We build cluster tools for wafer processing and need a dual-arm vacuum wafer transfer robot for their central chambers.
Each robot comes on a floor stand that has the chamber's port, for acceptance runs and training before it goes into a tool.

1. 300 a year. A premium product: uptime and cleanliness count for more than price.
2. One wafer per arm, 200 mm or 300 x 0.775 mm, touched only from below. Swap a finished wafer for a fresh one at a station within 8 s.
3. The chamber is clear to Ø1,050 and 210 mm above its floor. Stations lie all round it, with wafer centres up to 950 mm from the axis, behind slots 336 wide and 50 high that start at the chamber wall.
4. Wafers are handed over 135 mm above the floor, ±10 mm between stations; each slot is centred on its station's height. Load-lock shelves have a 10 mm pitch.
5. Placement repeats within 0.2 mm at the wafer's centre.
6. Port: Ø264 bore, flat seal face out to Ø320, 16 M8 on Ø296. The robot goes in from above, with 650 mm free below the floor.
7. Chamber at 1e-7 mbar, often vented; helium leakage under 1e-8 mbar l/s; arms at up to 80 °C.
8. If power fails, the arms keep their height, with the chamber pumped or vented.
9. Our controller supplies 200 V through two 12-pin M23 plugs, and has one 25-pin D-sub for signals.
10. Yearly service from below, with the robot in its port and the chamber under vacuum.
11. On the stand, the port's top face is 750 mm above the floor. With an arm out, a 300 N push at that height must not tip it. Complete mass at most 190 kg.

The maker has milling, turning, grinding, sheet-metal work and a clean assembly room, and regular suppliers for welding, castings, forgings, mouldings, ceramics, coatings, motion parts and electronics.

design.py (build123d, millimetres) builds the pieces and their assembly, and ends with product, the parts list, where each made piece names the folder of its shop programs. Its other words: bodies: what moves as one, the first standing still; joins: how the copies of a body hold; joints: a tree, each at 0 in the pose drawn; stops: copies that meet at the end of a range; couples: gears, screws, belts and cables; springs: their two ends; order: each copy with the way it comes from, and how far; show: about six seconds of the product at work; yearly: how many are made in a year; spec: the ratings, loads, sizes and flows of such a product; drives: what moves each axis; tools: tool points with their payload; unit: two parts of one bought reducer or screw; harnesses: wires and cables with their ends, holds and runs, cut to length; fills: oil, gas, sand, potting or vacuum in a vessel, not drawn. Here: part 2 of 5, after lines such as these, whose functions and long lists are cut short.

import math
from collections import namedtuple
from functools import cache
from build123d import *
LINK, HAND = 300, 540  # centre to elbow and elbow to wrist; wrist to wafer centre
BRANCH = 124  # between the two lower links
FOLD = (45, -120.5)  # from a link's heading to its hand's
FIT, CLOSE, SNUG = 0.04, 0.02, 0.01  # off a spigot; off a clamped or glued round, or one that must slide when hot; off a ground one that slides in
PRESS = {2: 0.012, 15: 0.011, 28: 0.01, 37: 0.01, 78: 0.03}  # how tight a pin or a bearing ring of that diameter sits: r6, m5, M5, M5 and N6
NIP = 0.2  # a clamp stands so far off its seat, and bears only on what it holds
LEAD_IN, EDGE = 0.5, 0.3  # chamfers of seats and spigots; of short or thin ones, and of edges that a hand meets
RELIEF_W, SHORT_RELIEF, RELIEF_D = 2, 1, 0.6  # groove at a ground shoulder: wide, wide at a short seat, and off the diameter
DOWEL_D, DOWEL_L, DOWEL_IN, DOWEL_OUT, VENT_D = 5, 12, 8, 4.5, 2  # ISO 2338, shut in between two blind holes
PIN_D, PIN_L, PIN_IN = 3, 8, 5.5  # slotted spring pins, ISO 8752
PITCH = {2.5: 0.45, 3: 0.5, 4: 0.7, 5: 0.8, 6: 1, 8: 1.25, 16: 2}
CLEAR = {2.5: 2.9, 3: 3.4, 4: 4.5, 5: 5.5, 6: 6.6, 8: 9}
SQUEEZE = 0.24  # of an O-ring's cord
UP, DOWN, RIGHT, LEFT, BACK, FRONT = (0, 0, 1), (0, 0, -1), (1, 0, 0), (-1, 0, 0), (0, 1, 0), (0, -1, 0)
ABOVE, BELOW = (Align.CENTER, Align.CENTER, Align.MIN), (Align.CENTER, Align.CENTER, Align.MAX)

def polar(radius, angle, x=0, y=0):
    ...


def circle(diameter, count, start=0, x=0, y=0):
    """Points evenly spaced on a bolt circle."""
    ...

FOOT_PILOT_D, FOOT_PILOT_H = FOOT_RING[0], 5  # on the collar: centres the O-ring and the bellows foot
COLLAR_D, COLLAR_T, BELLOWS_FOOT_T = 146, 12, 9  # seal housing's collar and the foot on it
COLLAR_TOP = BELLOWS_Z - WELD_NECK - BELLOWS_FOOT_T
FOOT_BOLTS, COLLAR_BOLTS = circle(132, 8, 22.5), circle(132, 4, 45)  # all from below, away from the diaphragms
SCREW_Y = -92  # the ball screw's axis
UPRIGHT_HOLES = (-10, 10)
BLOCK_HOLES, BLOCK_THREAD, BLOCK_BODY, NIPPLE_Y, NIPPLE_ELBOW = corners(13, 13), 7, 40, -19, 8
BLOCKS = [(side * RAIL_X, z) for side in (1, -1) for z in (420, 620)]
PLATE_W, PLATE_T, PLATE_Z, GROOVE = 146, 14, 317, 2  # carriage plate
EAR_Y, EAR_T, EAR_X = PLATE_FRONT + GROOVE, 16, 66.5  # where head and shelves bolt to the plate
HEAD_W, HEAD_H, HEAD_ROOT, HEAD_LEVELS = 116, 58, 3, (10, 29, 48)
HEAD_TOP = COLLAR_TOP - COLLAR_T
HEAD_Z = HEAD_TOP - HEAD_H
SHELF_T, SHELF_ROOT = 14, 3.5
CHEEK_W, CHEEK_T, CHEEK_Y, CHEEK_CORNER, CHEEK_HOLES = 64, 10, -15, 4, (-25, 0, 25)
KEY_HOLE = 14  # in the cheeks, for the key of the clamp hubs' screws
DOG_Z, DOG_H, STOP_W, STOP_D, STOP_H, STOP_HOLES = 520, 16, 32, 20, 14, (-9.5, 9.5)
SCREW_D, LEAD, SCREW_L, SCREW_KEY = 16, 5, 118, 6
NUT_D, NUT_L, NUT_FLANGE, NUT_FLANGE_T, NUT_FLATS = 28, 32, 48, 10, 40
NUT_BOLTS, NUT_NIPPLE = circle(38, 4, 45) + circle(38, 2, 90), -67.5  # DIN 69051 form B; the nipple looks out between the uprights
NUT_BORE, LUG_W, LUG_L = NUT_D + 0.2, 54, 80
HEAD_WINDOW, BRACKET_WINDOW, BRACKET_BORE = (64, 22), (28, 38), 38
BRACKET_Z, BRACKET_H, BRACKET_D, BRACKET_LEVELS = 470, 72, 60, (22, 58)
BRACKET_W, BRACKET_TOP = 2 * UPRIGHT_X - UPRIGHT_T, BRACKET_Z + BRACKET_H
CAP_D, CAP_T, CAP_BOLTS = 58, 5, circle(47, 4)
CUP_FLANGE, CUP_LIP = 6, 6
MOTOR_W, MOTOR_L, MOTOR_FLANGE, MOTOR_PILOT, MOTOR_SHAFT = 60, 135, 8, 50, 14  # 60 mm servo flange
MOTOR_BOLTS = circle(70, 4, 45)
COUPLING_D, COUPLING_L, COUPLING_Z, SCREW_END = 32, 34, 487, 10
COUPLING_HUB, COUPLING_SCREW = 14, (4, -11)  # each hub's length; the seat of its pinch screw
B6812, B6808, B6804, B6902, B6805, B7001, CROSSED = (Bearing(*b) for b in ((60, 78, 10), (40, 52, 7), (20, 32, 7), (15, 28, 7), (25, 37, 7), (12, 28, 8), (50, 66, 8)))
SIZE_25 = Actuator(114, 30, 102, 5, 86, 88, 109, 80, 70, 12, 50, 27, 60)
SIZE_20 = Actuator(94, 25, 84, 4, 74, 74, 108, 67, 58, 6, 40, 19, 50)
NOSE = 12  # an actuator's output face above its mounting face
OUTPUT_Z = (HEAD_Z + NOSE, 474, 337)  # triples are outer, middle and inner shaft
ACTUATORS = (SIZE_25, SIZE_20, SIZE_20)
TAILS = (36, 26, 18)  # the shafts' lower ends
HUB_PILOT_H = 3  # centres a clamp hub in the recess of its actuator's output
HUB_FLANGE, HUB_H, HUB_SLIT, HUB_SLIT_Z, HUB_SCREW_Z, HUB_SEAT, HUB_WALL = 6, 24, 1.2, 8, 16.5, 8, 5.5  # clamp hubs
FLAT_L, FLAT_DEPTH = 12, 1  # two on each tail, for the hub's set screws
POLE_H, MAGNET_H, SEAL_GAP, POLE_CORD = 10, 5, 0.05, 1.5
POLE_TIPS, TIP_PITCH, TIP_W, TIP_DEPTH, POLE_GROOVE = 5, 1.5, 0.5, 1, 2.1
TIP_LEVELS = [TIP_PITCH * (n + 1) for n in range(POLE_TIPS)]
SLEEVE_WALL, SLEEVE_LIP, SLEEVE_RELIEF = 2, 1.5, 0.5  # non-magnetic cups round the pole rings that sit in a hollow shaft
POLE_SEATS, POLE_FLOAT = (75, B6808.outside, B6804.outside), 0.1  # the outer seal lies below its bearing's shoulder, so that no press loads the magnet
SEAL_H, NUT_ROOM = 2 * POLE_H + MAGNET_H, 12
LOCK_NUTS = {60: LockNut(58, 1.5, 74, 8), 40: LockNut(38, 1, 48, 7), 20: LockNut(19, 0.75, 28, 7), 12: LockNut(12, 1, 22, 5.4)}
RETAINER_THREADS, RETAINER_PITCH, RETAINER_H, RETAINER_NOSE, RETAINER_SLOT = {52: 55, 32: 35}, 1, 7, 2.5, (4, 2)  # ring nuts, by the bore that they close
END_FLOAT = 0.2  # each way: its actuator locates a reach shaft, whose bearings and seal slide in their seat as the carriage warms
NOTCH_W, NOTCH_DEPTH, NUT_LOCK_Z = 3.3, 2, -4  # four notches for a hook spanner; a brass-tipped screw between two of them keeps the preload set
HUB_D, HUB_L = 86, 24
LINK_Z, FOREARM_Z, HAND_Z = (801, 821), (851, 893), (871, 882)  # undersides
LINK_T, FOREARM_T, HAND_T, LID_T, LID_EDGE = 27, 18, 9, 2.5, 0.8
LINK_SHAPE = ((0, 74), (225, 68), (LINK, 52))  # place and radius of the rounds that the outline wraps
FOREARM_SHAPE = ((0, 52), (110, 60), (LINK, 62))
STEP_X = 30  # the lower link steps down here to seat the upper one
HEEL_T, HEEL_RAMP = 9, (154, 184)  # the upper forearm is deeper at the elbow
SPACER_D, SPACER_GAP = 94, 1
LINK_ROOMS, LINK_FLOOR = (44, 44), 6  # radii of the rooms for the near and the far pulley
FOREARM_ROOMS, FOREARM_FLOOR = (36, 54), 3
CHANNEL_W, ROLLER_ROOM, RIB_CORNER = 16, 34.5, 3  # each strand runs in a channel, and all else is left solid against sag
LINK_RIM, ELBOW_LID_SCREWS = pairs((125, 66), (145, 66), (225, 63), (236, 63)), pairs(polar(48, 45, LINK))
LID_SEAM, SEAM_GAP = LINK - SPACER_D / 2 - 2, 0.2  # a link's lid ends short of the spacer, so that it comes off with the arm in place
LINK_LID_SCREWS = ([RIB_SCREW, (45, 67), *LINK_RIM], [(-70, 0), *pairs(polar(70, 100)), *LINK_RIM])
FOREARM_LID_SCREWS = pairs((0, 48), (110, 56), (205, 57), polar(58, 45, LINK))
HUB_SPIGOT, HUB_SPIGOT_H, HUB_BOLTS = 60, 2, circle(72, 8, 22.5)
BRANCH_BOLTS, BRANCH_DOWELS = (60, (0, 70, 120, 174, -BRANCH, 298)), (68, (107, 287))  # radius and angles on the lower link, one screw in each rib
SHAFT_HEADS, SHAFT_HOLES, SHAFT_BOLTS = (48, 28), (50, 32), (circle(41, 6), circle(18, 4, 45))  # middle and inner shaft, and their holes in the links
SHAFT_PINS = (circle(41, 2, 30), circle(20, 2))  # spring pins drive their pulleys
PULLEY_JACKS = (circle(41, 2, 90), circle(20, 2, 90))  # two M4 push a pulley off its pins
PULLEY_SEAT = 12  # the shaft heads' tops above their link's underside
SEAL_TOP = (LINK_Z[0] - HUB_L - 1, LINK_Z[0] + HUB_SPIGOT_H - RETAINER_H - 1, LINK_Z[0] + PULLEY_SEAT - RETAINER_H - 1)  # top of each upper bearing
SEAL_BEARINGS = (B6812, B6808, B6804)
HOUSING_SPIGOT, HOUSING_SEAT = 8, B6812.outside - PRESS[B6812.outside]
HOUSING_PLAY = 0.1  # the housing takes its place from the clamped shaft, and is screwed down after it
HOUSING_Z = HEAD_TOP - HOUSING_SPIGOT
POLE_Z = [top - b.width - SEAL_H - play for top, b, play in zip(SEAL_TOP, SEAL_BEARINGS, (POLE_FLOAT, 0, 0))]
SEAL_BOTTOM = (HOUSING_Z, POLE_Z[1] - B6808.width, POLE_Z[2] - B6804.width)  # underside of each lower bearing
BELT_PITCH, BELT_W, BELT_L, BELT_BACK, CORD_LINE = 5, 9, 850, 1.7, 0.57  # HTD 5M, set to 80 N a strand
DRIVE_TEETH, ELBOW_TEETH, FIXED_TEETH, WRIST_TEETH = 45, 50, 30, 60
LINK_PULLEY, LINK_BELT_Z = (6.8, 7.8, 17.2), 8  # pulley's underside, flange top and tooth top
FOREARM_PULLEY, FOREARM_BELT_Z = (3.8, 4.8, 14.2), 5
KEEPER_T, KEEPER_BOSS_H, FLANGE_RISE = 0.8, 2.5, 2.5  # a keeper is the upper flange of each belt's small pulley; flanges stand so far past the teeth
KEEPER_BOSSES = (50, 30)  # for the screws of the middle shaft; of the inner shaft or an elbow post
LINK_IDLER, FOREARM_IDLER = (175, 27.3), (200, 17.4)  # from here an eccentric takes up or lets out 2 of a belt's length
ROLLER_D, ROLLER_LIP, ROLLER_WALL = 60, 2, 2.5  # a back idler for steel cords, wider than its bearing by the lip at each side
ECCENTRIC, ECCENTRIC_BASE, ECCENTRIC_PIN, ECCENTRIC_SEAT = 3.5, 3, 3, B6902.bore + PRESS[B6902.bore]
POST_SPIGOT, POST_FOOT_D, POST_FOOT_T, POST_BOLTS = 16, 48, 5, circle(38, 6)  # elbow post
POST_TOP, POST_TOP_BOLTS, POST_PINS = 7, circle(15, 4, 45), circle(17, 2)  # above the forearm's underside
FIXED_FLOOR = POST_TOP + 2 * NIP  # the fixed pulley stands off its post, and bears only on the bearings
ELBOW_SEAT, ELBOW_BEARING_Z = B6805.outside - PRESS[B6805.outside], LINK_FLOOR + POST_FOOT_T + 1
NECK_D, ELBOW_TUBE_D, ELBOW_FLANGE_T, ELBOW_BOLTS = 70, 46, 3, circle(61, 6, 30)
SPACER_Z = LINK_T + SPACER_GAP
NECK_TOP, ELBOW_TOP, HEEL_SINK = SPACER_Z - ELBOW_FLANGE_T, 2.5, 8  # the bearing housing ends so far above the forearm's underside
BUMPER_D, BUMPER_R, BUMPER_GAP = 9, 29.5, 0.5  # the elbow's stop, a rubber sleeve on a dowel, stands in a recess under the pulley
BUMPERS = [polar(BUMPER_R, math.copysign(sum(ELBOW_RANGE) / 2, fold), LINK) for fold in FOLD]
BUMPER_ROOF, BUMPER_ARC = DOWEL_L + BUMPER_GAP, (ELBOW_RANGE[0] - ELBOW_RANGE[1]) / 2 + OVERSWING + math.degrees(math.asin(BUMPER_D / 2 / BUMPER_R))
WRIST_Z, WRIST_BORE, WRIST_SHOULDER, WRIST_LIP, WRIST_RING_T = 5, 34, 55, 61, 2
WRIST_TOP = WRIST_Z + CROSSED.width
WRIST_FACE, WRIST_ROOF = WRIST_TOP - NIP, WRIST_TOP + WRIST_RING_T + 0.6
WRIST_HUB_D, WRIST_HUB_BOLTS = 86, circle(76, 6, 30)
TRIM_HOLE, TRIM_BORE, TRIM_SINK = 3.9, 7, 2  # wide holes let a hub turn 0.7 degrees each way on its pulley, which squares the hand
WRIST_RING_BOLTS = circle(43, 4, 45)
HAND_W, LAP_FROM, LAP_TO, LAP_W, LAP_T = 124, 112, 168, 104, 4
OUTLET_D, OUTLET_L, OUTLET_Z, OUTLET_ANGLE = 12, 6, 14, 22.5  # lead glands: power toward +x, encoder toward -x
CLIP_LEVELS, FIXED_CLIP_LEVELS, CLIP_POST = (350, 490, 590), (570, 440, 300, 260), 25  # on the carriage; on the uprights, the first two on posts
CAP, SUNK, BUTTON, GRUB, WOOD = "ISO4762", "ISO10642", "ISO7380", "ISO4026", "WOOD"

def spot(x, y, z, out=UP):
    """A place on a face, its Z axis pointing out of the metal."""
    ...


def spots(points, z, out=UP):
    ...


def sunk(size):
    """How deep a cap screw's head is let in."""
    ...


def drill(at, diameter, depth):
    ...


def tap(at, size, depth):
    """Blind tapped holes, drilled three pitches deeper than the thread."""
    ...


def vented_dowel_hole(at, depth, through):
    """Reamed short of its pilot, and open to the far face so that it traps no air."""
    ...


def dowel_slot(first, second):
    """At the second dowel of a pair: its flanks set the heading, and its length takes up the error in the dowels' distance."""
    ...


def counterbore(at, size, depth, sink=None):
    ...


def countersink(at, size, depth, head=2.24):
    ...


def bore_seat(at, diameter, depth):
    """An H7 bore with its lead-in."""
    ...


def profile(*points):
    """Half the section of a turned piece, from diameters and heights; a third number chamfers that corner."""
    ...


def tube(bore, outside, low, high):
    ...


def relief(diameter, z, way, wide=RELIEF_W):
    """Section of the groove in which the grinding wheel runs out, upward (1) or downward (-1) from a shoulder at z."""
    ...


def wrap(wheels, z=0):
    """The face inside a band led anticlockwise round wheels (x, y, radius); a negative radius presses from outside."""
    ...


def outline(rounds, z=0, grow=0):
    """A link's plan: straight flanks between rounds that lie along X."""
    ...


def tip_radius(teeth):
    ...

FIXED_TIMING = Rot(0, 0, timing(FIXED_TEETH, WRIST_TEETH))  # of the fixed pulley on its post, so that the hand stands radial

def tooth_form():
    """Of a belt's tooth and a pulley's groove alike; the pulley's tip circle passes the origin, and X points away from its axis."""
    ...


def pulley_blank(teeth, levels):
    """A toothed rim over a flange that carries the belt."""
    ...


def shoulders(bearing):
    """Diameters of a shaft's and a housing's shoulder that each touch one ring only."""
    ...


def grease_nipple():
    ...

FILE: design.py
def make_stop_dog():
    with BuildPart() as part:
        Box(STOP_W, STOP_D, DOG_H)
        drill([spot(x, -STOP_D / 2, 0, FRONT) for x in STOP_HOLES], 5, STOP_D)
    return part.part


SHELF_Z = [z - NOSE for z in OUTPUT_Z[1:]]
EAR_LEVELS = [HEAD_Z + z for z in HEAD_LEVELS] + [z + SHELF_T / 2 for z in SHELF_Z]
CARRIER_DOWELS = [HEAD_Z + HEAD_H / 2] + [z + SHELF_T / 2 for z in SHELF_Z]  # bring the three actuators onto one axis
BLOCK_BOLTS = [(x + dx, z + dz) for x, z in BLOCKS for dx, dz in BLOCK_HOLES]
BLOCK_SINK = GROOVE + sunk(4)


def make_carriage_plate():
    """Head and shelves sit in its grooves; its front face lies on the XZ plane."""
    with BuildPart() as part:
        Box(PLATE_W, PLATE_T, HEAD_TOP - PLATE_Z, align=(Align.CENTER, Align.MIN, Align.MIN))
        for z, high in [(HEAD_Z, HEAD_H)] + [(z, SHELF_T) for z in SHELF_Z]:
            with Locations((0, 0, z - PLATE_Z)):
                Box(PLATE_W, 2 * GROOVE, high + 0.1, align=ABOVE, mode=Mode.SUBTRACT)
        counterbore([spot(x, 0, z - PLATE_Z, FRONT) for x, z in BLOCK_BOLTS], 4, PLATE_T, BLOCK_SINK)
        counterbore([spot(x, 0, DOG_Z - PLATE_Z, FRONT) for x in STOP_HOLES], 5, PLATE_T)
        drill([spot(side * EAR_X, 0, z - PLATE_Z, FRONT) for side in (1, -1) for z in EAR_LEVELS], 6, PLATE_T)
        drill([spot(0, GROOVE, z - PLATE_Z, FRONT) for z in CARRIER_DOWELS], DOWEL_D, DOWEL_OUT)
        tap([spot(side * PLATE_W / 2, PLATE_T / 2, z - PLATE_Z, (side, 0, 0)) for side in (1, -1) for z in CLIP_LEVELS], 4, 8)
    return part.part


CHEEK_TAPS = [spot(side * HEAD_W / 2, CHEEK_Y + y, SHELF_T / 2, (side, 0, 0)) for side in (1, -1) for y in CHEEK_HOLES]
CHEEK_BOLTS = [(y, z + SHELF_T / 2 - SHELF_Z[1]) for z in (HEAD_Z, *SHELF_Z) for y in CHEEK_HOLES]


def make_carriage_cheek():
    """Two of them close plate, head and shelves into a box, against the air's load, which would tilt the arms."""
    with BuildPart() as part:
        with BuildSketch():
            RectangleRounded(CHEEK_W, HEAD_Z + SHELF_T - SHELF_Z[1], CHEEK_CORNER, align=(Align.CENTER, Align.MIN))
            with Locations(*[(-CHEEK_Y, z + HUB_SCREW_Z - SHELF_Z[1]) for z in OUTPUT_Z[1:]]):
                Circle(KEY_HOLE / 2, mode=Mode.SUBTRACT)
        extrude(amount=CHEEK_T)
        drill(spots(CHEEK_BOLTS, CHEEK_T), CLEAR[5], CHEEK_T)
    return part.part


def eared(root):
    """Plan of the head or a shelf, with the two ears that bolt to the carriage plate."""
    with BuildSketch(mode=Mode.PRIVATE) as plan:
        with Locations((0, EAR_Y)):
            Rectangle(HEAD_W, EAR_Y + HEAD_W / 2, align=(Align.CENTER, Align.MAX))
            Rectangle(PLATE_W, EAR_T, align=(Align.CENTER, Align.MAX))
        fillet(plan.vertices().group_by(Axis.Y)[1].sort_by_distance((0, 0, 0))[:2], root)
        fillet(plan.vertices().group_by(Axis.Y)[0], 10)
    return plan.sketch


def make_carriage_head():
    """One bore centres the seal housing from above and the turn actuator from below; the lug takes the ball nut."""
    nut_bolts = [(x, SCREW_Y + y) for x, y in NUT_BOLTS]
    with BuildPart() as part:
        extrude(eared(HEAD_ROOT), HEAD_H)
        with BuildSketch():
            with Locations((0, SCREW_Y - NUT_FLANGE / 2)):
                RectangleRounded(LUG_W, LUG_L, 10, align=(Align.CENTER, Align.MIN))
        extrude(amount=NUT_L)
        fillet([e for e in part.edges().filter_by(Axis.Z) if abs(e.center().Y + HEAD_W / 2) < 0.1 and abs(e.center().X) < LUG_W / 2 + 1], 12)
        bore_seat([spot(0, 0, HEAD_H), spot(0, 0, 0, DOWN)], SIZE_25.pilot, HEAD_H)
        bore_seat([spot(0, SCREW_Y, 0, DOWN)], NUT_BORE, NUT_L)
        with BuildSketch(Plane.YZ):  # windows for the pinch screw's key
            with Locations((0, NOSE + HUB_SCREW_Z)):
                SlotOverall(*HEAD_WINDOW)
        extrude(amount=HEAD_W / 2, both=True, mode=Mode.SUBTRACT)
        drill(spots(COLLAR_BOLTS, HEAD_H), CLEAR[5], HEAD_H)
        tap(spots(circle(SIZE_25.bolts, 8) + nut_bolts, 0, DOWN) + CHEEK_TAPS, 5, 11.5)
        drill([spot(side * EAR_X, EAR_Y, z, BACK) for side in (1, -1) for z in HEAD_LEVELS], CLEAR[6], EAR_T)
        drill([spot(0, EAR_Y, HEAD_H / 2, BACK)], DOWEL_D, DOWEL_IN)
    return part.part


def make_actuator_shelf():
    with BuildPart() as part:
        extrude(eared(SHELF_ROOT), SHELF_T)
        bore_seat([spot(0, 0, 0, DOWN)], SIZE_20.pilot, SHELF_T)
        drill(spots(circle(SIZE_20.bolts, 8), SHELF_T), 4, SHELF_T)
        tap(CHEEK_TAPS, 5, 11.5)
        drill([spot(side * EAR_X, EAR_Y, SHELF_T / 2, BACK) for side in (1, -1)], CLEAR[6], EAR_T)
        drill([spot(0, EAR_Y, SHELF_T / 2, BACK)], DOWEL_D, DOWEL_IN)
    return part.part


def make_ball_screw():
    """Its shoulder bears on the upper thrust bearing at z = 0; a key in its free end holds it while the lock nut is tightened."""
    journal = -2 * B7001.width - 8
    with BuildPart() as part:
        revolve(profile((0, journal - 16), (SCREW_END, journal - 16), (SCREW_END, journal), (B7001.bore, journal), (B7001.bore, 0), (SCREW_D, 0), (SCREW_D, SCREW_L - 1), (SCREW_D - 2, SCREW_L), (0, SCREW_L)))
        with BuildSketch(Plane.XY.offset(SCREW_L)):
            RegularPolygon(SCREW_KEY / 2, 6, major_radius=False)
        extrude(amount=-SCREW_KEY, mode=Mode.SUBTRACT)
    return part.part


def make_ball_nut():
    nipple = grease_nipple()
    with BuildPart() as part:
        with BuildSketch():
            Circle(NUT_FLANGE / 2)
            Rectangle(NUT_FLATS, NUT_FLANGE, mode=Mode.INTERSECT)
        extrude(amount=-NUT_FLANGE_T)
        Cylinder(NUT_D / 2, NUT_L, align=ABOVE)
        add(Rot(0, 0, NUT_NIPPLE) * spot(NUT_FLANGE / 2, 0, -NUT_FLANGE_T / 2, RIGHT) * nipple)
        drill([spot(0, 0, NUT_L)], SCREW_D + 0.1, NUT_L + NUT_FLANGE_T)
        drill(spots(NUT_BOLTS, 0), CLEAR[5], NUT_FLANGE_T)
    return part.part


def make_lift_bracket():
    """The bearing cup above, the motor below, and a window to the coupling between them."""
    with BuildPart() as part:
        Box(BRACKET_W, BRACKET_D, BRACKET_H, align=ABOVE)
        chamfer(part.edges().filter_by(Axis.Z), 3)
        bore_seat([spot(0, 0, BRACKET_H)], BRACKET_BORE, BRACKET_H)
        bore_seat([spot(0, 0, 0, DOWN)], MOTOR_PILOT, 4)
        with BuildSketch(Plane.XZ):
            with Locations((0, COUPLING_Z + COUPLING_L / 2 - BRACKET_Z)):
                RectangleRounded(*BRACKET_WINDOW, 6)
        extrude(amount=BRACKET_D / 2, mode=Mode.SUBTRACT)
        tap(spots(CAP_BOLTS, BRACKET_H), 4, 10)
        tap(spots(MOTOR_BOLTS, 0, DOWN), 5, 10)
        tap([spot(side * BRACKET_W / 2, y, z, (side, 0, 0)) for side in (1, -1) for y in UPRIGHT_HOLES for z in BRACKET_LEVELS], 6, 13.5)
    return part.part


def make_bearing_cup():
    """Holds the ball screw's pair of thrust bearings, back to back."""
    spigot, seat, top, lip = BRACKET_BORE - CLOSE, CUP_FLANGE - 2 * B7001.width, CUP_FLANGE - NIP, shoulders(B7001)[1]
    with BuildPart() as part:
        revolve(profile((lip, seat - CUP_LIP, EDGE), (spigot, seat - CUP_LIP, LEAD_IN), (spigot, 0), (CAP_D, 0, EDGE), (CAP_D, top, EDGE),
                        (B7001.outside, top, LEAD_IN), (B7001.outside, seat), (lip, seat)))
        drill(spots(CAP_BOLTS, CUP_FLANGE), CLEAR[4], CUP_FLANGE)
    return part.part


def make_bearing_cap():
    with BuildPart() as part:
        revolve(tube(shoulders(B7001)[1], CAP_D, 0, CAP_T))
        chamfer(part.edges().filter_by(GeomType.CIRCLE), EDGE)
        countersink(spots(CAP_BOLTS, CAP_T), 4, CAP_T)
    return part.part


def make_lift_coupling():
    """Two slit hubs with pinch screws, and the disc pack between them."""
    middles, screw = (COUPLING_HUB / 2, COUPLING_L - COUPLING_HUB / 2), make_screw(CAP, 3, 10)
    seats = [spot(*COUPLING_SCREW, z, RIGHT) for z in middles]
    with BuildPart() as part:
        revolve(profile((MOTOR_SHAFT, 0), (COUPLING_D, 0), (COUPLING_D, COUPLING_L), (SCREW_END, COUPLING_L), (SCREW_END, COUPLING_L / 2), (MOTOR_SHAFT, COUPLING_L / 2)))
        revolve(tube(COUPLING_D - 6, COUPLING_D, COUPLING_HUB, COUPLING_L - COUPLING_HUB), mode=Mode.SUBTRACT)
        with Locations(*[(0, 0, z) for z in middles]):
            Box(HUB_SLIT, COUPLING_D, COUPLING_HUB, align=(Align.CENTER, Align.MAX, Align.CENTER), mode=Mode.SUBTRACT)
        drill([seat * Pos(0, 0, COUPLING_D) for seat in seats], 6, COUPLING_D)
        add(put(screw, seats))
    return part.part


MOTOR_OUTLETS = spots([(15, 0), (-15, 0)], -MOTOR_L - OUTLET_L, DOWN)


def make_lift_motor_case():
    with BuildPart() as part:
        with BuildSketch() as body:
            Rectangle(MOTOR_W, MOTOR_W)
            chamfer(body.vertices(), 18)
        extrude(amount=-MOTOR_L)
        with BuildSketch():
            RectangleRounded(MOTOR_W, MOTOR_W, 4)
        extrude(amount=-MOTOR_FLANGE)
        Cylinder(MOTOR_PILOT / 2 - CLOSE / 2, 3, align=ABOVE)
        drill([spot(0, 0, 3)], MOTOR_SHAFT + 0.1, 43)
        drill(spots(MOTOR_BOLTS, 0), CLEAR[5], MOTOR_FLANGE)
        with Locations(*MOTOR_OUTLETS):
            Cylinder(OUTLET_D / 2, 2 * OUTLET_L, align=BELOW)
    return part.part


def make_lift_motor_shaft():
    with BuildPart() as part:
        revolve(tube(0, MOTOR_SHAFT, -39.9, 30))
    return part.part


# ---------------------------------------------------------------- rotary drives
def outlets(a):
    """Where the power lead and the encoder lead leave an actuator."""
    return [spot(*polar(a.motor / 2 + OUTLET_L, angle), OUTLET_Z - a.length, (*polar(1, angle), 0)) for angle in (OUTLET_ANGLE, 180 - OUTLET_ANGLE)]


def actuator_case(a):
    """Hollow servo motor, strain wave gear and encoder in one case; the output face is at z = 0."""
    room, bore = a.output + 0.2, a.hollow + 4.2
    with BuildPart() as part:
        revolve(profile((bore, -a.length), (a.motor - 4, -a.length), (a.motor, 2 - a.length), (a.motor, -NOSE - a.flange_t), (a.flange, -NOSE - a.flange_t), (a.flange, -NOSE),
                        (a.pilot - CLOSE, -NOSE), (a.pilot - CLOSE, -2), (room, -2), (room, -NOSE - 0.1), (bore, -NOSE - 0.1)))
        drill(spots(circle(a.bolts, 8), -NOSE), CLEAR[a.screw], a.flange_t)
        with Locations(*outlets(a)):
            Cylinder(OUTLET_D / 2, 2 * OUTLET_L, align=BELOW)
    return part.part


def output_bolts(a):
    """The clamp hub's slit lies midway between two of them."""
    return circle(a.output_bolts, a.output_screws, 180 / a.output_screws - 90)


def actuator_output(a):
    with BuildPart() as part:
        revolve(profile((a.hollow, -a.length), (a.hollow + 4, -a.length), (a.hollow + 4, -NOSE), (a.output, -NOSE), (a.output, 0), (a.hollow, 0)))
        bore_seat([Location()], a.recess, HUB_PILOT_H + 0.5)
        drill(spots(output_bolts(a), 0), 4, 8)
    return part.part


def make_turn_actuator_case():
    return actuator_case(SIZE_25)


def make_turn_actuator_output():
    return actuator_output(SIZE_25)


def make_reach_actuator_case():
    return actuator_case(SIZE_20)


def make_reach_actuator_output():
    return actuator_output(SIZE_20)


def pinch_spot(k):
    return spot(HUB_SEAT, -TAILS[k] / 2 - HUB_WALL, HUB_SCREW_Z, RIGHT)


def across(radius, z=HUB_SCREW_Z):
    """Two places that face away from each other on the X axis."""
    return [spot(side * radius, 0, z, (side, 0, 0)) for side in (1, -1)]


def clamp_hub(k):
    """Piloted in an actuator's output and bolted to it; its slit collar is drawn shut on the shaft's tail, and two set screws on flats lock it."""
    a, bore, seat = ACTUATORS[k], TAILS[k], pinch_spot(k)
    with BuildPart() as part:
        revolve(profile((bore, -HUB_PILOT_H, LEAD_IN), (a.recess - SNUG, -HUB_PILOT_H, LEAD_IN), (a.recess - SNUG, 0), (a.output, 0, LEAD_IN), (a.output, HUB_FLANGE, LEAD_IN),
                        (a.collar, HUB_FLANGE), (a.collar, HUB_H, LEAD_IN), (bore, HUB_H, LEAD_IN)))
        with Locations((0, 0, HUB_SLIT_Z)):
            Box(a.output, a.output, HUB_SLIT, align=(Align.CENTER, Align.MAX, Align.MIN), mode=Mode.SUBTRACT)
        Box(HUB_SLIT, a.output, 2 * HUB_H, align=(Align.CENTER, Align.MAX, Align.CENTER), mode=Mode.SUBTRACT)
        counterbore([seat * Pos(0, 0, 20)], 6, 20 + HUB_SEAT, 20)
        drill([seat], 6, a.collar)
        drill(across(a.collar / 2), 6, a.collar / 2)
        drill(spots(output_bolts(a), HUB_FLANGE), CLEAR[4], HUB_FLANGE)
    return part.part


def make_outer_clamp_hub():
    return clamp_hub(0)


def make_middle_clamp_hub():
    return clamp_hub(1)


def make_inner_clamp_hub():
    return clamp_hub(2)


# ---------------------------------------------------------------- seal unit
def make_seal_housing():
    """Stands up inside the bellows; z = 0 is its lower end."""
    seat, lip, spigot, pilot = HOUSING_SEAT, shoulders(B6812)[1], HUB_D - HOUSING_PLAY, FOOT_PILOT_D - 0.1
    top, poles, collar = SEAL_TOP[0] - HOUSING_Z, POLE_Z[0] - HOUSING_Z, COLLAR_TOP - HOUSING_Z
    shoulder = top - B6812.width
    with BuildPart() as part:
        revolve(profile((seat, 0, LEAD_IN), (spigot, 0, LEAD_IN), (spigot, HOUSING_SPIGOT), (COLLAR_D, HOUSING_SPIGOT, LEAD_IN), (COLLAR_D, collar, LEAD_IN),
                        (pilot, collar), (pilot, collar + FOOT_PILOT_H, 1), (HUB_D, collar + FOOT_PILOT_H), (HUB_D, top, LEAD_IN), (seat, top, LEAD_IN), (seat, shoulder),
                        (POLE_SEATS[0] + 0.8, shoulder), (POLE_SEATS[0], shoulder - 1), (POLE_SEATS[0], poles), (lip, poles), (lip, B6812.width), (seat, B6812.width)))
        revolve([relief(seat, shoulder, 1), relief(POLE_SEATS[0], poles, 1), relief(seat, B6812.width, -1)], mode=Mode.SUBTRACT)
        drill(spots(COLLAR_BOLTS, collar), 5, COLLAR_T)
        counterbore(spots(FOOT_BOLTS, HOUSING_SPIGOT, DOWN), 4, COLLAR_T)
    return part.part


NutThread = namedtuple("NutThread", "d pitch start end neck neck_end")
SHAFT_TOPS = [top - z for top, z in zip((LINK_Z[0] + HUB_SPIGOT_H - NIP, LINK_Z[0] + PULLEY_SEAT, LINK_Z[1] + PULLEY_SEAT), SEAL_TOP)]  # above their shoulders


def nut_thread(k):
    """A shaft's lock nut thread, and the neck in which it runs out."""
    nut, seat = LOCK_NUTS[SEAL_BEARINGS[k].bore], SEAL_BOTTOM[k] - SEAL_TOP[k]
    return NutThread(nut.d, nut.pitch, seat - nut.high - 1, seat - 2.5, nut.d - 1.6 * nut.pitch, seat + 0.5)


def retainer_thread(k):
    """The thread in a hollow shaft's top, and the groove in which it runs out above the retainer's shoulder."""
    d, top, seat = RETAINER_THREADS[SEAL_BEARINGS[k + 1].outside], SHAFT_TOPS[k], SEAL_TOP[k + 1] + END_FLOAT - SEAL_TOP[k]
    return NutThread(d, RETAINER_PITCH, top, seat + RELIEF_W, d + RELIEF_D, seat)


def seat_floor(k):
    """Where the seat in a hollow shaft ends, under the next shaft's lower bearing."""
    return SEAL_BOTTOM[k + 1] - END_FLOAT - SEAL_TOP[k]


def shaft_side(k):
    """A shaft's outside from its tail to its shoulder at z = 0: tail, lock nut thread, neck, journal."""
    t, tail, end, journal, shoulder = nut_thread(k), TAILS[k] - CLOSE, OUTPUT_Z[k] + 1 - SEAL_TOP[k], SEAL_BEARINGS[k].bore, shoulders(SEAL_BEARINGS[k])[0]
    return [(tail - 1, end), (tail, end + 1), (tail, t.start), (max(t.d - 2, tail), t.start), (t.d, t.start + 1), (t.d, t.end), (t.neck, t.end), (t.neck, t.neck_end), (journal, t.neck_end, LEAD_IN),
            (journal, -RELIEF_W), (journal - RELIEF_D, -RELIEF_W), (journal - RELIEF_D, 0), (shoulder, 0), (shoulder, 1)]


def shaft_bore(k, through):
    """A hollow shaft's inside from its top down: the retainer's thread, the seat of the next shaft's bearings and seal, and room for its nut."""
    t, inner = retainer_thread(k), SEAL_BEARINGS[k + 1]
    floor, lip = seat_floor(k), shoulders(inner)[1]
    return [(t.d, t.start), (t.d, t.end), (t.neck, t.end), (t.neck, t.neck_end), (inner.outside + 0.8, t.neck_end), (inner.outside, t.neck_end - 1),
            (inner.outside, floor + RELIEF_W), (inner.outside + RELIEF_D, floor + RELIEF_W), (inner.outside + RELIEF_D, floor),
            (lip, floor), (lip, floor - NUT_ROOM), (through, floor - NUT_ROOM), (through, OUTPUT_Z[k] + 1 - SEAL_TOP[k])]


def flat_level(k):
    return OUTPUT_Z[k] + HUB_SCREW_Z - SEAL_TOP[k]


def tail_flats(k):
    with Locations((0, 0, flat_level(k))), PolarLocations(TAILS[k] / 2, 2):
        Box(2 * FLAT_DEPTH, TAILS[k], FLAT_L, mode=Mode.SUBTRACT)


def make_outer_shaft():
    """The turn axis; its polished head is the hub under the links."""
    face, top = HUB_L + 1, SHAFT_TOPS[0]
    with BuildPart() as part:
        revolve(profile(*shaft_side(0), (HUB_D, 1, LEAD_IN), (HUB_D, face, EDGE), (HUB_SPIGOT - FIT, face), (HUB_SPIGOT - FIT, top, EDGE), *shaft_bore(0, SIZE_25.hollow)))
        tap(spots(HUB_BOLTS, face), 5, 12.5)
        tail_flats(0)
    return part.part


def make_middle_shaft():
    top, head = SHAFT_TOPS[1], SHAFT_HEADS[0] - FIT
    with BuildPart() as part:
        revolve(profile(*shaft_side(1), (head, 1, EDGE), (head, top, LEAD_IN), *shaft_bore(1, SIZE_20.hollow)))
        tap(spots(SHAFT_BOLTS[0], top), 3, 5)
        drill(spots(SHAFT_PINS[0], top), PIN_D, PIN_IN)
        tail_flats(1)
    return part.part


def make_inner_shaft():
    top, head, side = SHAFT_TOPS[2], SHAFT_HEADS[1] - FIT, list(dict.fromkeys(shaft_side(2)))
    with BuildPart() as part:
        revolve(profile((0, side[0][1]), *side, (head, 1, EDGE), (head, top, LEAD_IN), (0, top)))
        tap(spots(SHAFT_BOLTS[1], top), 4, 8)
        drill(spots(SHAFT_PINS[1], top), PIN_D, PIN_IN)
        tail_flats(2)
    return part.part


def notched_nut(b):
    """Its nose bears on a bearing's inner ring at z = 0."""
    (bore, _, outside, high), nose = LOCK_NUTS[b.bore], shoulders(b)[0]
    with BuildPart() as part:
        revolve(profile((bore, -high), (outside, -high, EDGE), (outside, -1, EDGE), (nose, -1), (nose, 0), (bore, 0)))
        with BuildSketch():
            with PolarLocations(outside / 2, 4):
                SlotOverall(2 * NOTCH_DEPTH, NOTCH_W)
        extrude(amount=-high, mode=Mode.SUBTRACT)
    return part.part


def nut_lock(radius):
    return spot(*polar(radius, 45), NUT_LOCK_Z, (*polar(1, 45), 0))


def lock_nut(b):
    blank, radius = notched_nut(b), LOCK_NUTS[b.bore].outside / 2
    with BuildPart() as part:
        add(blank)
        drill([nut_lock(radius)], 3, radius)
    return part.part


def make_outer_lock_nut():
    return lock_nut(B6812)


def make_middle_lock_nut():
    return lock_nut(B6808)


def make_inner_lock_nut():
    return lock_nut(B6804)


def retainer(b):
    """Screws into a hollow shaft until its nose, at z = 0, is tight on the shoulder there; it shuts in the next shaft's bearings and seal, and leaves them their float."""
    d, bore, (wide, deep) = RETAINER_THREADS[b.outside], shoulders(b)[1], RETAINER_SLOT
    nose = d - 1.3 * RETAINER_PITCH
    with BuildPart() as part:
        revolve(profile((bore, 0), (nose, 0), (nose, RETAINER_NOSE), (d, RETAINER_NOSE, LEAD_IN), (d, RETAINER_H, LEAD_IN), (bore, RETAINER_H, EDGE)))
        with Locations((0, 0, RETAINER_H)):
            Box(wide, 2 * d, deep, align=BELOW, mode=Mode.SUBTRACT)
    return part.part


def make_middle_retainer():
    return retainer(B6808)


def make_inner_retainer():
    return retainer(B6804)


def pole_groove(seat):
    """For the O-ring round a pole ring or its sleeve: its floor's diameter, from, to."""
    return seat - 2 * POLE_CORD * (1 - SQUEEZE), (POLE_H - POLE_GROOVE) / 2, (POLE_H + POLE_GROOVE) / 2


def pole_bore(b, high):
    """From the top down: five tips that hold rings of magnetic fluid against the shaft. The face at z = 0 lies on the magnet."""
    tip, half = b.bore + 2 * SEAL_GAP, TIP_W / 2
    root = tip + 2 * TIP_DEPTH
    return [(root, high), *[point for z in reversed(TIP_LEVELS) for point in ((root, z + half), (tip, z + half), (tip, z - half), (root, z - half))], (root, 0)]


def make_outer_pole_ring():
    """Sits straight in the housing, which is not magnetic."""
    rim, lip, (floor, low, high) = POLE_SEATS[0] - SNUG, shoulders(B6812)[1], pole_groove(POLE_SEATS[0])
    with BuildPart() as part:
        revolve(profile((rim, 0, EDGE), (rim, POLE_H, EDGE), (lip, POLE_H), (lip, POLE_H - 1), *pole_bore(B6812, POLE_H - 1)))
        revolve(tube(floor, POLE_SEATS[0], low, high), mode=Mode.SUBTRACT)
    return part.part


def sleeved_pole_ring(b):
    rim, top = b.outside - 2 * SLEEVE_WALL - CLOSE, POLE_H - SLEEVE_LIP
    with BuildPart() as part:
        revolve(profile((rim, 0, EDGE), (rim, top, LEAD_IN), *pole_bore(b, top)))
    return part.part


def make_middle_pole_ring():
    return sleeved_pole_ring(B6808)


def make_inner_pole_ring():
    return sleeved_pole_ring(B6804)


def pole_sleeve(b):
    """Keeps the magnetic shaft round it from shunting the magnet. Two meet rim to rim, and space the bearings' outer rings."""
    rim, seat, lip, (floor, low, high) = b.outside - CLOSE, b.outside - 2 * SLEEVE_WALL, shoulders(b)[1], pole_groove(b.outside)
    mouth, shoulder, face = seat - 2 * SLEEVE_LIP, POLE_H - SLEEVE_LIP, POLE_H - SLEEVE_RELIEF
    with BuildPart() as part:
        revolve(profile((seat, -MAGNET_H / 2, EDGE), (rim, -MAGNET_H / 2, EDGE), (rim, POLE_H, EDGE), (lip, POLE_H), (lip, face), (mouth, face), (mouth, shoulder), (seat, shoulder)))
        revolve(tube(floor, b.outside, low, high), mode=Mode.SUBTRACT)
    return part.part


def make_middle_pole_sleeve():
    return pole_sleeve(B6808)


def make_inner_pole_sleeve():
    return pole_sleeve(B6804)


def make_ring_magnet(bore, outside):
    with BuildPart() as part:
        revolve(tube(bore, outside, 0, MAGNET_H))
    return part.part


# ---------------------------------------------------------------- links and elbows
def belt_line(near, far, idler, grow):
    """The face inside a line round two pulleys of those radii and past the roller on the belt's back."""
    return wrap([(0, 0, near + grow), (LINK, 0, far + grow), (*idler, grow - BELT_BACK - ROLLER_D / 2)])


def tray(shape, rooms, thick, floor, idler):
    """A link with rooms for its pulleys and its tensioner, and channels for the belt, milled from above."""
    middle, pivot = [radius - CHANNEL_W / 2 for radius in rooms], (idler[0] - ECCENTRIC, idler[1])
    rounds = list(zip([(0, 0), (LINK, 0), pivot], [*rooms, ROLLER_ROOM]))

    def horns(plan, wheels):
        return [v for v in plan.vertices() if any(abs(math.dist((v.X, v.Y), place) - radius) < 0.001 for place, radius in wheels)]

    with BuildSketch(mode=Mode.PRIVATE) as rib:
        add(belt_line(*middle, idler, -CHANNEL_W / 2))
        for place, radius in rounds[:2]:
            with Locations(Pos(*place) * Rot(0, 0, 90)):
                Circle(radius, mode=Mode.SUBTRACT)
        fillet(horns(rib, rounds[:2]), RIB_CORNER)
    with BuildSketch(Plane.XY.offset(floor), mode=Mode.PRIVATE) as hollow:
        add(belt_line(*middle, idler, CHANNEL_W / 2))
        with Locations(Pos(*pivot) * Rot(0, 0, -90)):
            Circle(ROLLER_ROOM)
        fillet(horns(hollow, rounds[2:]), RIB_CORNER)
        add(rib.sketch, mode=Mode.SUBTRACT)
    extrude(outline(shape), thick - LID_T, UP)
    extrude(hollow.sketch, thick, UP, mode=Mode.SUBTRACT)
    countersink([spot(*pivot, 0, DOWN)], 4, floor)


def link_tray(k):
    tray(LINK_SHAPE, LINK_ROOMS, LINK_T, LINK_FLOOR, LINK_IDLER)
    drill([spot(0, 0, LINK_FLOOR)], SHAFT_HOLES[k], LINK_FLOOR)
    drill([spot(*BUMPERS[k], LINK_FLOOR)], DOWEL_D, LINK_FLOOR)
    bore_seat([spot(LINK, 0, LINK_FLOOR)], POST_SPIGOT, LINK_FLOOR)
    countersink(spots([(LINK + x, y) for x, y in POST_BOLTS], 0, DOWN), 4, LINK_FLOOR)


def clear_branch(z):
    """Takes away, from z upward, the room in which the upper link sits."""
    extrude(outline(LINK_SHAPE, z, 0.5).rotate(Axis.Z, -BRANCH), LINK_T, UP, mode=Mode.SUBTRACT)
    with Locations((STEP_X, 0, z)):
        Box(LINK, LINK, LINK_T, align=(Align.MAX, Align.CENTER, Align.MIN), mode=Mode.SUBTRACT)


def branch_points(pattern, k):
    radius, angles = pattern
    return [polar(radius, angle + k * BRANCH) for angle in angles]


def make_lower_link():
    step = LINK_Z[1] - LINK_Z[0]
    branch_bolts = spots(branch_points(BRANCH_BOLTS, 0), step)
    with BuildPart() as part:
        link_tray(0)
        clear_branch(step)
        bore_seat([spot(0, 0, 0, DOWN)], HUB_SPIGOT, HUB_SPIGOT_H)
        countersink(spots(HUB_BOLTS, LINK_FLOOR), 5, LINK_FLOOR)
        tap(branch_bolts, 5, 12.5)
        drill(branch_bolts, 5 - PITCH[5], step)  # open below, as the upper lid covers the screws' heads
        vented_dowel_hole(spots(branch_points(BRANCH_DOWELS, 0), step), DOWEL_IN, step)
        tap(spots(LINK_LID_SCREWS[0] + ELBOW_LID_SCREWS, LINK_T - LID_T), 2.5, 6.5)
    return part.part


def make_upper_link():
    top, dowels = LINK_T - LID_T, spots(branch_points(BRANCH_DOWELS, 1), 0, DOWN)
    with BuildPart() as part:
        link_tray(1)
        counterbore(spots(branch_points(BRANCH_BOLTS, 1), top), 5, top, top - LINK_FLOOR)
        vented_dowel_hole(dowels[:1], DOWEL_OUT, top)
        dowel_slot(*dowels)
        drill(dowels[1:], VENT_D, top)
        tap(spots(LINK_LID_SCREWS[1] + ELBOW_LID_SCREWS, top), 2.5, 6.5)
    return part.part


def lid(shape, screws):
    sheet = extrude(outline(shape), LID_T, UP)
    chamfer(sheet.edges().group_by(Axis.Z)[-1], LID_EDGE)
    countersink(spots(screws, LID_T), 2.5, LID_T)

def make_lower_link_lid():
    with BuildPart() as part:
        lid(LINK_SHAPE, LINK_LID_SCREWS[0])
        split(bisect_by=Plane.YZ.offset(LID_SEAM), keep=Keep.BOTTOM)
        clear_branch(0)
    return part.part


def make_upper_link_lid():
    with BuildPart() as part:
        lid(LINK_SHAPE, LINK_LID_SCREWS[1])
        split(bisect_by=Plane.YZ.offset(LID_SEAM), keep=Keep.BOTTOM)
    return part.part


def make_elbow_lid():
    with BuildPart() as part:
        lid(LINK_SHAPE, ELBOW_LID_SCREWS)
        split(bisect_by=Plane.YZ.offset(LID_SEAM + SEAM_GAP), keep=Keep.TOP)
        drill([spot(LINK, 0, LID_T)], NECK_D + 2, LID_T)
    return part.part


def forearm_lid(seam, keep):
    with BuildPart() as part:
        lid(FOREARM_SHAPE, FOREARM_LID_SCREWS)
        drill([spot(LINK, 0, LID_T)], WRIST_HUB_D + 2, LID_T)
        split(bisect_by=Plane.YZ.offset(seam), keep=keep)  # across the wrist, so that the long part slides out from under the hand
    return part.part


def make_forearm_lid():
    return forearm_lid(LINK - SEAM_GAP, Keep.BOTTOM)


def make_wrist_lid():
    return forearm_lid(LINK, Keep.TOP)


def make_lower_drive_pulley():
    """Pulleys, posts and spacers have z = 0 at the underside of the link or forearm that they sit in."""
    top = LINK_PULLEY[2]
    with BuildPart() as part:
        pulley_blank(DRIVE_TEETH, LINK_PULLEY)
        bore_seat([spot(0, 0, LINK_PULLEY[0], DOWN)], SHAFT_HEADS[0], PULLEY_SEAT - LINK_PULLEY[0])
        drill([spot(0, 0, top)], SHAFT_HEADS[1] + 1, top)
        bore_seat([spot(0, 0, top)], KEEPER_BOSSES[0], KEEPER_BOSS_H)
        drill(spots(SHAFT_BOLTS[0], top), CLEAR[3], top - PULLEY_SEAT)
        drill(spots(SHAFT_PINS[0], top), PIN_D, top - PULLEY_SEAT)
        drill(spots(PULLEY_JACKS[0], top), 4, top - PULLEY_SEAT)
    return part.part


def make_upper_drive_pulley():
    top = LINK_PULLEY[2]
    with BuildPart() as part:
        pulley_blank(DRIVE_TEETH, LINK_PULLEY)
        bore_seat([spot(0, 0, LINK_PULLEY[0], DOWN)], SHAFT_HEADS[1], PULLEY_SEAT - LINK_PULLEY[0])
        bore_seat([spot(0, 0, top)], KEEPER_BOSSES[1], KEEPER_BOSS_H)
        drill(spots(SHAFT_BOLTS[1], top), CLEAR[4], top - PULLEY_SEAT)
        drill(spots(SHAFT_PINS[1], top), PIN_D, top - PULLEY_SEAT)
        drill(spots(PULLEY_JACKS[1], top), 4, top - PULLEY_SEAT)
    return part.part


def make_elbow_pulley():
    """Hangs under the bearing housing's flange; the ends of the recess in its underside are the elbow's stops."""
    reach = BUMPER_R + BUMPER_D / 2 + BUMPER_GAP
    with BuildPart() as part:
        pulley_blank(ELBOW_TEETH, LINK_PULLEY)
        revolve(profile((0, LINK_PULLEY[2]), (NECK_D, LINK_PULLEY[2]), (NECK_D, NECK_TOP, EDGE), (0, NECK_TOP)))
        bore_seat([spot(0, 0, NECK_TOP)], ELBOW_TUBE_D, NECK_TOP)
        with BuildSketch() as recess:
            with BuildLine():
                arc = CenterArc((0, 0), reach, -BUMPER_ARC, 2 * BUMPER_ARC)
                Polyline(arc @ 1, (0, 0), arc @ 0)
            make_face()
            fillet(recess.vertices().group_by(Axis.X)[0], BUMPER_D / 2 - BUMPER_GAP)
            Circle(POST_FOOT_D / 2 + 1)
        extrude(amount=BUMPER_ROOF, mode=Mode.SUBTRACT)
        tap(spots(ELBOW_BOLTS, NECK_TOP), 4, 9.5)
        drill(spots(ELBOW_BOLTS, NECK_TOP), 4 - PITCH[4], NECK_TOP)
    return part.part


def elbow_post(k):
    """Both bearings slide down its h5 stem; two pins key the fixed pulley to it."""
    foot, top, shoulder = LINK_FLOOR + POST_FOOT_T, FOREARM_Z[k] - LINK_Z[k] + POST_TOP, shoulders(B6805)[0]
    with BuildPart() as part:
        revolve(profile((0, 0.5), (POST_SPIGOT - FIT, 0.5, LEAD_IN), (POST_SPIGOT - FIT, LINK_FLOOR), (POST_FOOT_D, LINK_FLOOR, EDGE), (POST_FOOT_D, foot, EDGE), (shoulder, foot), (shoulder, ELBOW_BEARING_Z),
                        (B6805.bore, ELBOW_BEARING_Z), (B6805.bore, top, LEAD_IN), (0, top)))
        revolve(relief(B6805.bore, ELBOW_BEARING_Z, 1, SHORT_RELIEF), mode=Mode.SUBTRACT)
        drill(spots(POST_BOLTS, foot), 4, POST_FOOT_T)
        tap([FIXED_TIMING * place for place in spots(POST_TOP_BOLTS, top)], 4, 9.5)
        drill([FIXED_TIMING * place for place in spots(POST_PINS, top)], PIN_D, PIN_L / 2)
    return part.part


def make_lower_elbow_post():
    return elbow_post(0)


def make_upper_elbow_post():
    return elbow_post(1)


def elbow_sleeve(k):
    """Stands between the bearings' inner rings, and is faced shorter than the outer rings' spacing until they have their preload."""
    with BuildPart() as part:
        revolve(tube(B6805.bore + 0.1, shoulders(B6805)[0], ELBOW_BEARING_Z + B6805.width, FOREARM_Z[k] - LINK_Z[k] + ELBOW_TOP - B6805.width))
    return part.part


def make_lower_elbow_sleeve():
    return elbow_sleeve(0)


def make_upper_elbow_sleeve():
    return elbow_sleeve(1)


def elbow_housing(k):
    """Holds both bearings; like post and sleeve it is of a steel that grows with heat as they do."""
    low, top, rim, lip = ELBOW_BEARING_Z, FOREARM_Z[k] - LINK_Z[k] + ELBOW_TOP, ELBOW_TUBE_D - CLOSE, shoulders(B6805)[1]
    lower, upper = low + B6805.width, top - B6805.width
    with BuildPart() as part:
        revolve(profile((ELBOW_SEAT, low, LEAD_IN), (rim, low, LEAD_IN), (rim, NECK_TOP), (NECK_D, NECK_TOP, EDGE), (NECK_D, SPACER_Z, EDGE), (rim, SPACER_Z), (rim, top, EDGE),
                        (ELBOW_SEAT, top, LEAD_IN), (ELBOW_SEAT, upper), (lip, upper), (lip, lower), (ELBOW_SEAT, lower)))
        revolve([relief(ELBOW_SEAT, upper, 1, SHORT_RELIEF), relief(ELBOW_SEAT, lower, -1, SHORT_RELIEF)], mode=Mode.SUBTRACT)
        drill(spots(ELBOW_BOLTS, SPACER_Z), CLEAR[4], ELBOW_FLANGE_T)
    return part.part


def make_lower_elbow_housing():
    return elbow_housing(0)


def make_upper_elbow_housing():
    return elbow_housing(1)


def elbow_spacer(k):
    face = FOREARM_Z[k] - LINK_Z[k] - k * HEEL_T
    with BuildPart() as part:
        revolve(profile((ELBOW_TUBE_D, SPACER_Z, LEAD_IN), (SPACER_D, SPACER_Z, 1), (SPACER_D, face, EDGE), (ELBOW_TUBE_D, face, EDGE)))
        drill(spots(ELBOW_BOLTS, face), CLEAR[4], face)
    return part.part


def make_lower_elbow_spacer():
    return elbow_spacer(0)


def make_upper_elbow_spacer():
    return elbow_spacer(1)


def make_fixed_pulley():
    """Stands still on the elbow post, and clamps the bearings' inner rings with its nose."""
    top = FOREARM_PULLEY[2]
    with BuildPart() as part:
        pulley_blank(FIXED_TEETH, FOREARM_PULLEY)
        revolve(tube(0, shoulders(B6805)[0], ELBOW_TOP, FOREARM_PULLEY[0]))
        bore_seat([spot(0, 0, ELBOW_TOP, DOWN)], B6805.bore, FIXED_FLOOR - ELBOW_TOP)
        bore_seat([spot(0, 0, top)], KEEPER_BOSSES[1], KEEPER_BOSS_H)
        drill(spots(POST_TOP_BOLTS, top), CLEAR[4], top - FIXED_FLOOR)
        drill(spots(POST_PINS, top), PIN_D, top - FIXED_FLOOR)
    return part.part


def belt_keeper(teeth, boss, bolts, size, hole=0):
    """Stops the belt from climbing off a pulley, whose screws hold it; z = 0 is the top of the teeth."""
    rim, pilot = 2 * (tip_radius(teeth) + FLANGE_RISE), boss - 0.2
    with BuildPart() as part:
        revolve(profile((hole, -KEEPER_BOSS_H), (pilot, -KEEPER_BOSS_H, LEAD_IN), (pilot, 0), (rim, 0, EDGE), (rim, KEEPER_T), (hole, KEEPER_T)))
        countersink(spots(bolts, KEEPER_T), size, KEEPER_T + KEEPER_BOSS_H)
    return part.part


def make_lower_belt_keeper():
    return belt_keeper(DRIVE_TEETH, KEEPER_BOSSES[0], SHAFT_BOLTS[0], 3, hole=SHAFT_HEADS[1] + 1)


def make_upper_belt_keeper():
    return belt_keeper(DRIVE_TEETH, KEEPER_BOSSES[1], SHAFT_BOLTS[1], 4)


def make_forearm_belt_keeper():
    return belt_keeper(FIXED_TEETH, KEEPER_BOSSES[1], POST_TOP_BOLTS, 4)


def make_tensioner_eccentric():
    """Turned by a pin in the small hole until its roller tightens the belt, then locked by its screw."""
    top, base = ECCENTRIC_BASE + B6902.width, shoulders(B6902)[0]
    with BuildPart() as part:
        revolve(profile((0, 0), (base, 0, EDGE), (base, ECCENTRIC_BASE), (ECCENTRIC_SEAT, ECCENTRIC_BASE), (ECCENTRIC_SEAT, top, LEAD_IN), (0, top)))
        revolve(relief(ECCENTRIC_SEAT, ECCENTRIC_BASE, 1, SHORT_RELIEF), mode=Mode.SUBTRACT)
        drill([spot(-ECCENTRIC, 0, top)], 4, top)
        drill([spot(ECCENTRIC, 0, top)], ECCENTRIC_PIN, top)
    return part.part


def make_idler_roller():
    """Pressed over its bearing, whose underside lies at z = 0; of a steel that keeps the fit when hot, and hollow between hub and rim."""
    seat, top = B6902.outside - PRESS[B6902.outside], B6902.width + ROLLER_LIP
    with BuildPart() as part:
        revolve(profile((seat, -ROLLER_LIP, LEAD_IN), (ROLLER_D, -ROLLER_LIP, EDGE), (ROLLER_D, top, EDGE), (shoulders(B6902)[1], top, EDGE), (shoulders(B6902)[1], B6902.width), (seat, B6902.width)))
        revolve([tube(B6902.outside + 2 * ROLLER_WALL, ROLLER_D - 2 * ROLLER_WALL, -ROLLER_LIP, B6902.width), relief(seat, B6902.width, -1, SHORT_RELIEF)], mode=Mode.SUBTRACT)
    return part.part


def belt(near, far, idler, turn):
    """Its back lies on the pulleys' tips and its teeth in their grooves; the far pulley is turned by `turn`."""
    def band(grow):
        return belt_line(tip_radius(near), tip_radius(far), idler, grow)

    cord = band(CORD_LINE).outer_wire()
    count, first = BELT_L // BELT_PITCH, cord.param_at_point(polar(tip_radius(far) + CORD_LINE, turn % (360 / far), LINK))
    teeth = [Plane(cord @ (part := (first + n / count) % 1), (cord % part).cross(Vector(UP)), UP).location * Pos(-CORD_LINE, 0) for n in range(count)]
    with BuildPart() as part:
        with BuildSketch():
            with Locations(*teeth):
                add(tooth_form())
            add(Face(band(BELT_BACK).outer_wire(), [band(0).outer_wire()]))
            add(band(BELT_BACK), mode=Mode.INTERSECT)
        extrude(amount=BELT_W)
    return part.part


def make_link_belt(k):
    return belt(DRIVE_TEETH, ELBOW_TEETH, LINK_IDLER, 2 * FOLD[k])


def make_forearm_belt(k):
    return belt(FIXED_TEETH, WRIST_TEETH, FOREARM_IDLER, -FOLD[k])


# ---------------------------------------------------------------- forearms and wrists
def forearm_tray():
    tray(FOREARM_SHAPE, FOREARM_ROOMS, FOREARM_T, FOREARM_FLOOR, FOREARM_IDLER)
    with Locations((LINK, 0)):  # the boss that carries the wrist bearing; at 80 C it has just grown to the ring's bore
        Cylinder(WRIST_SHOULDER / 2, WRIST_Z, align=ABOVE)
        boss = Cylinder((CROSSED.bore - FIT) / 2, WRIST_FACE, align=ABOVE)
    chamfer(boss.edges().sort_by(Axis.Z)[-1], LEAD_IN)
    tap(spots([(LINK + x, y) for x, y in WRIST_RING_BOLTS], WRIST_FACE), 2.5, 6.5)
    tap(spots(FOREARM_LID_SCREWS, FOREARM_T - LID_T), 2.5, 6.5)


def make_lower_forearm():
    with BuildPart() as part:
        forearm_tray()
        bore_seat([spot(0, 0, 0, DOWN)], ELBOW_TUBE_D, FOREARM_FLOOR)
        countersink(spots(ELBOW_BOLTS, FOREARM_FLOOR), 4, FOREARM_FLOOR)
        drill([spot(LINK, 0, WRIST_FACE)], WRIST_BORE, WRIST_FACE - FOREARM_FLOOR)
    return part.part


def make_upper_forearm():
    deep = FOREARM_FLOOR + HEEL_T
    with BuildPart() as part:
        extrude(outline(FOREARM_SHAPE), HEEL_T, DOWN)
        with BuildSketch(Plane.XZ):  # the hand swings under the thin end
            Polygon((HEEL_RAMP[0], -HEEL_T), (2 * LINK, -HEEL_T), (2 * LINK, 0), (HEEL_RAMP[1], 0), align=None)
        extrude(amount=HAND_W, both=True, mode=Mode.SUBTRACT)
        forearm_tray()
        bore_seat([spot(0, 0, -HEEL_T, DOWN)], ELBOW_TUBE_D, deep)
        counterbore(spots(ELBOW_BOLTS, FOREARM_FLOOR), 4, deep, HEEL_SINK)
        drill([spot(LINK, 0, WRIST_FACE)], WRIST_BORE, WRIST_FACE)
    return part.part


def make_wrist_pulley():
    top = FOREARM_PULLEY[2]
    with BuildPart() as part:
        pulley_blank(WRIST_TEETH, FOREARM_PULLEY)
        revolve(profile((0, 0), (WRIST_LIP, 0), (WRIST_LIP, WRIST_Z), (CROSSED.outside, WRIST_Z), (CROSSED.outside, WRIST_FACE, LEAD_IN), (WRIST_HUB_D, WRIST_FACE), (WRIST_HUB_D, top), (0, top)), mode=Mode.SUBTRACT)
        drill(spots(WRIST_HUB_BOLTS, WRIST_FACE), 3, WRIST_FACE)
    return part.part


def make_wrist_clamp_ring():
    with BuildPart() as part:
        revolve(tube(WRIST_BORE, WRIST_SHOULDER, 0, WRIST_RING_T))
        countersink(spots(WRIST_RING_BOLTS, WRIST_RING_T), 2.5, WRIST_RING_T)
    return part.part


WRIST_HUB_TOP = (HAND_Z[0] - FOREARM_Z[0], FOREARM_T)


def trim_holes(top):
    drill(spots(WRIST_HUB_BOLTS, top), TRIM_HOLE, top - WRIST_TOP)
    drill(spots(WRIST_HUB_BOLTS, top), TRIM_BORE, TRIM_SINK)
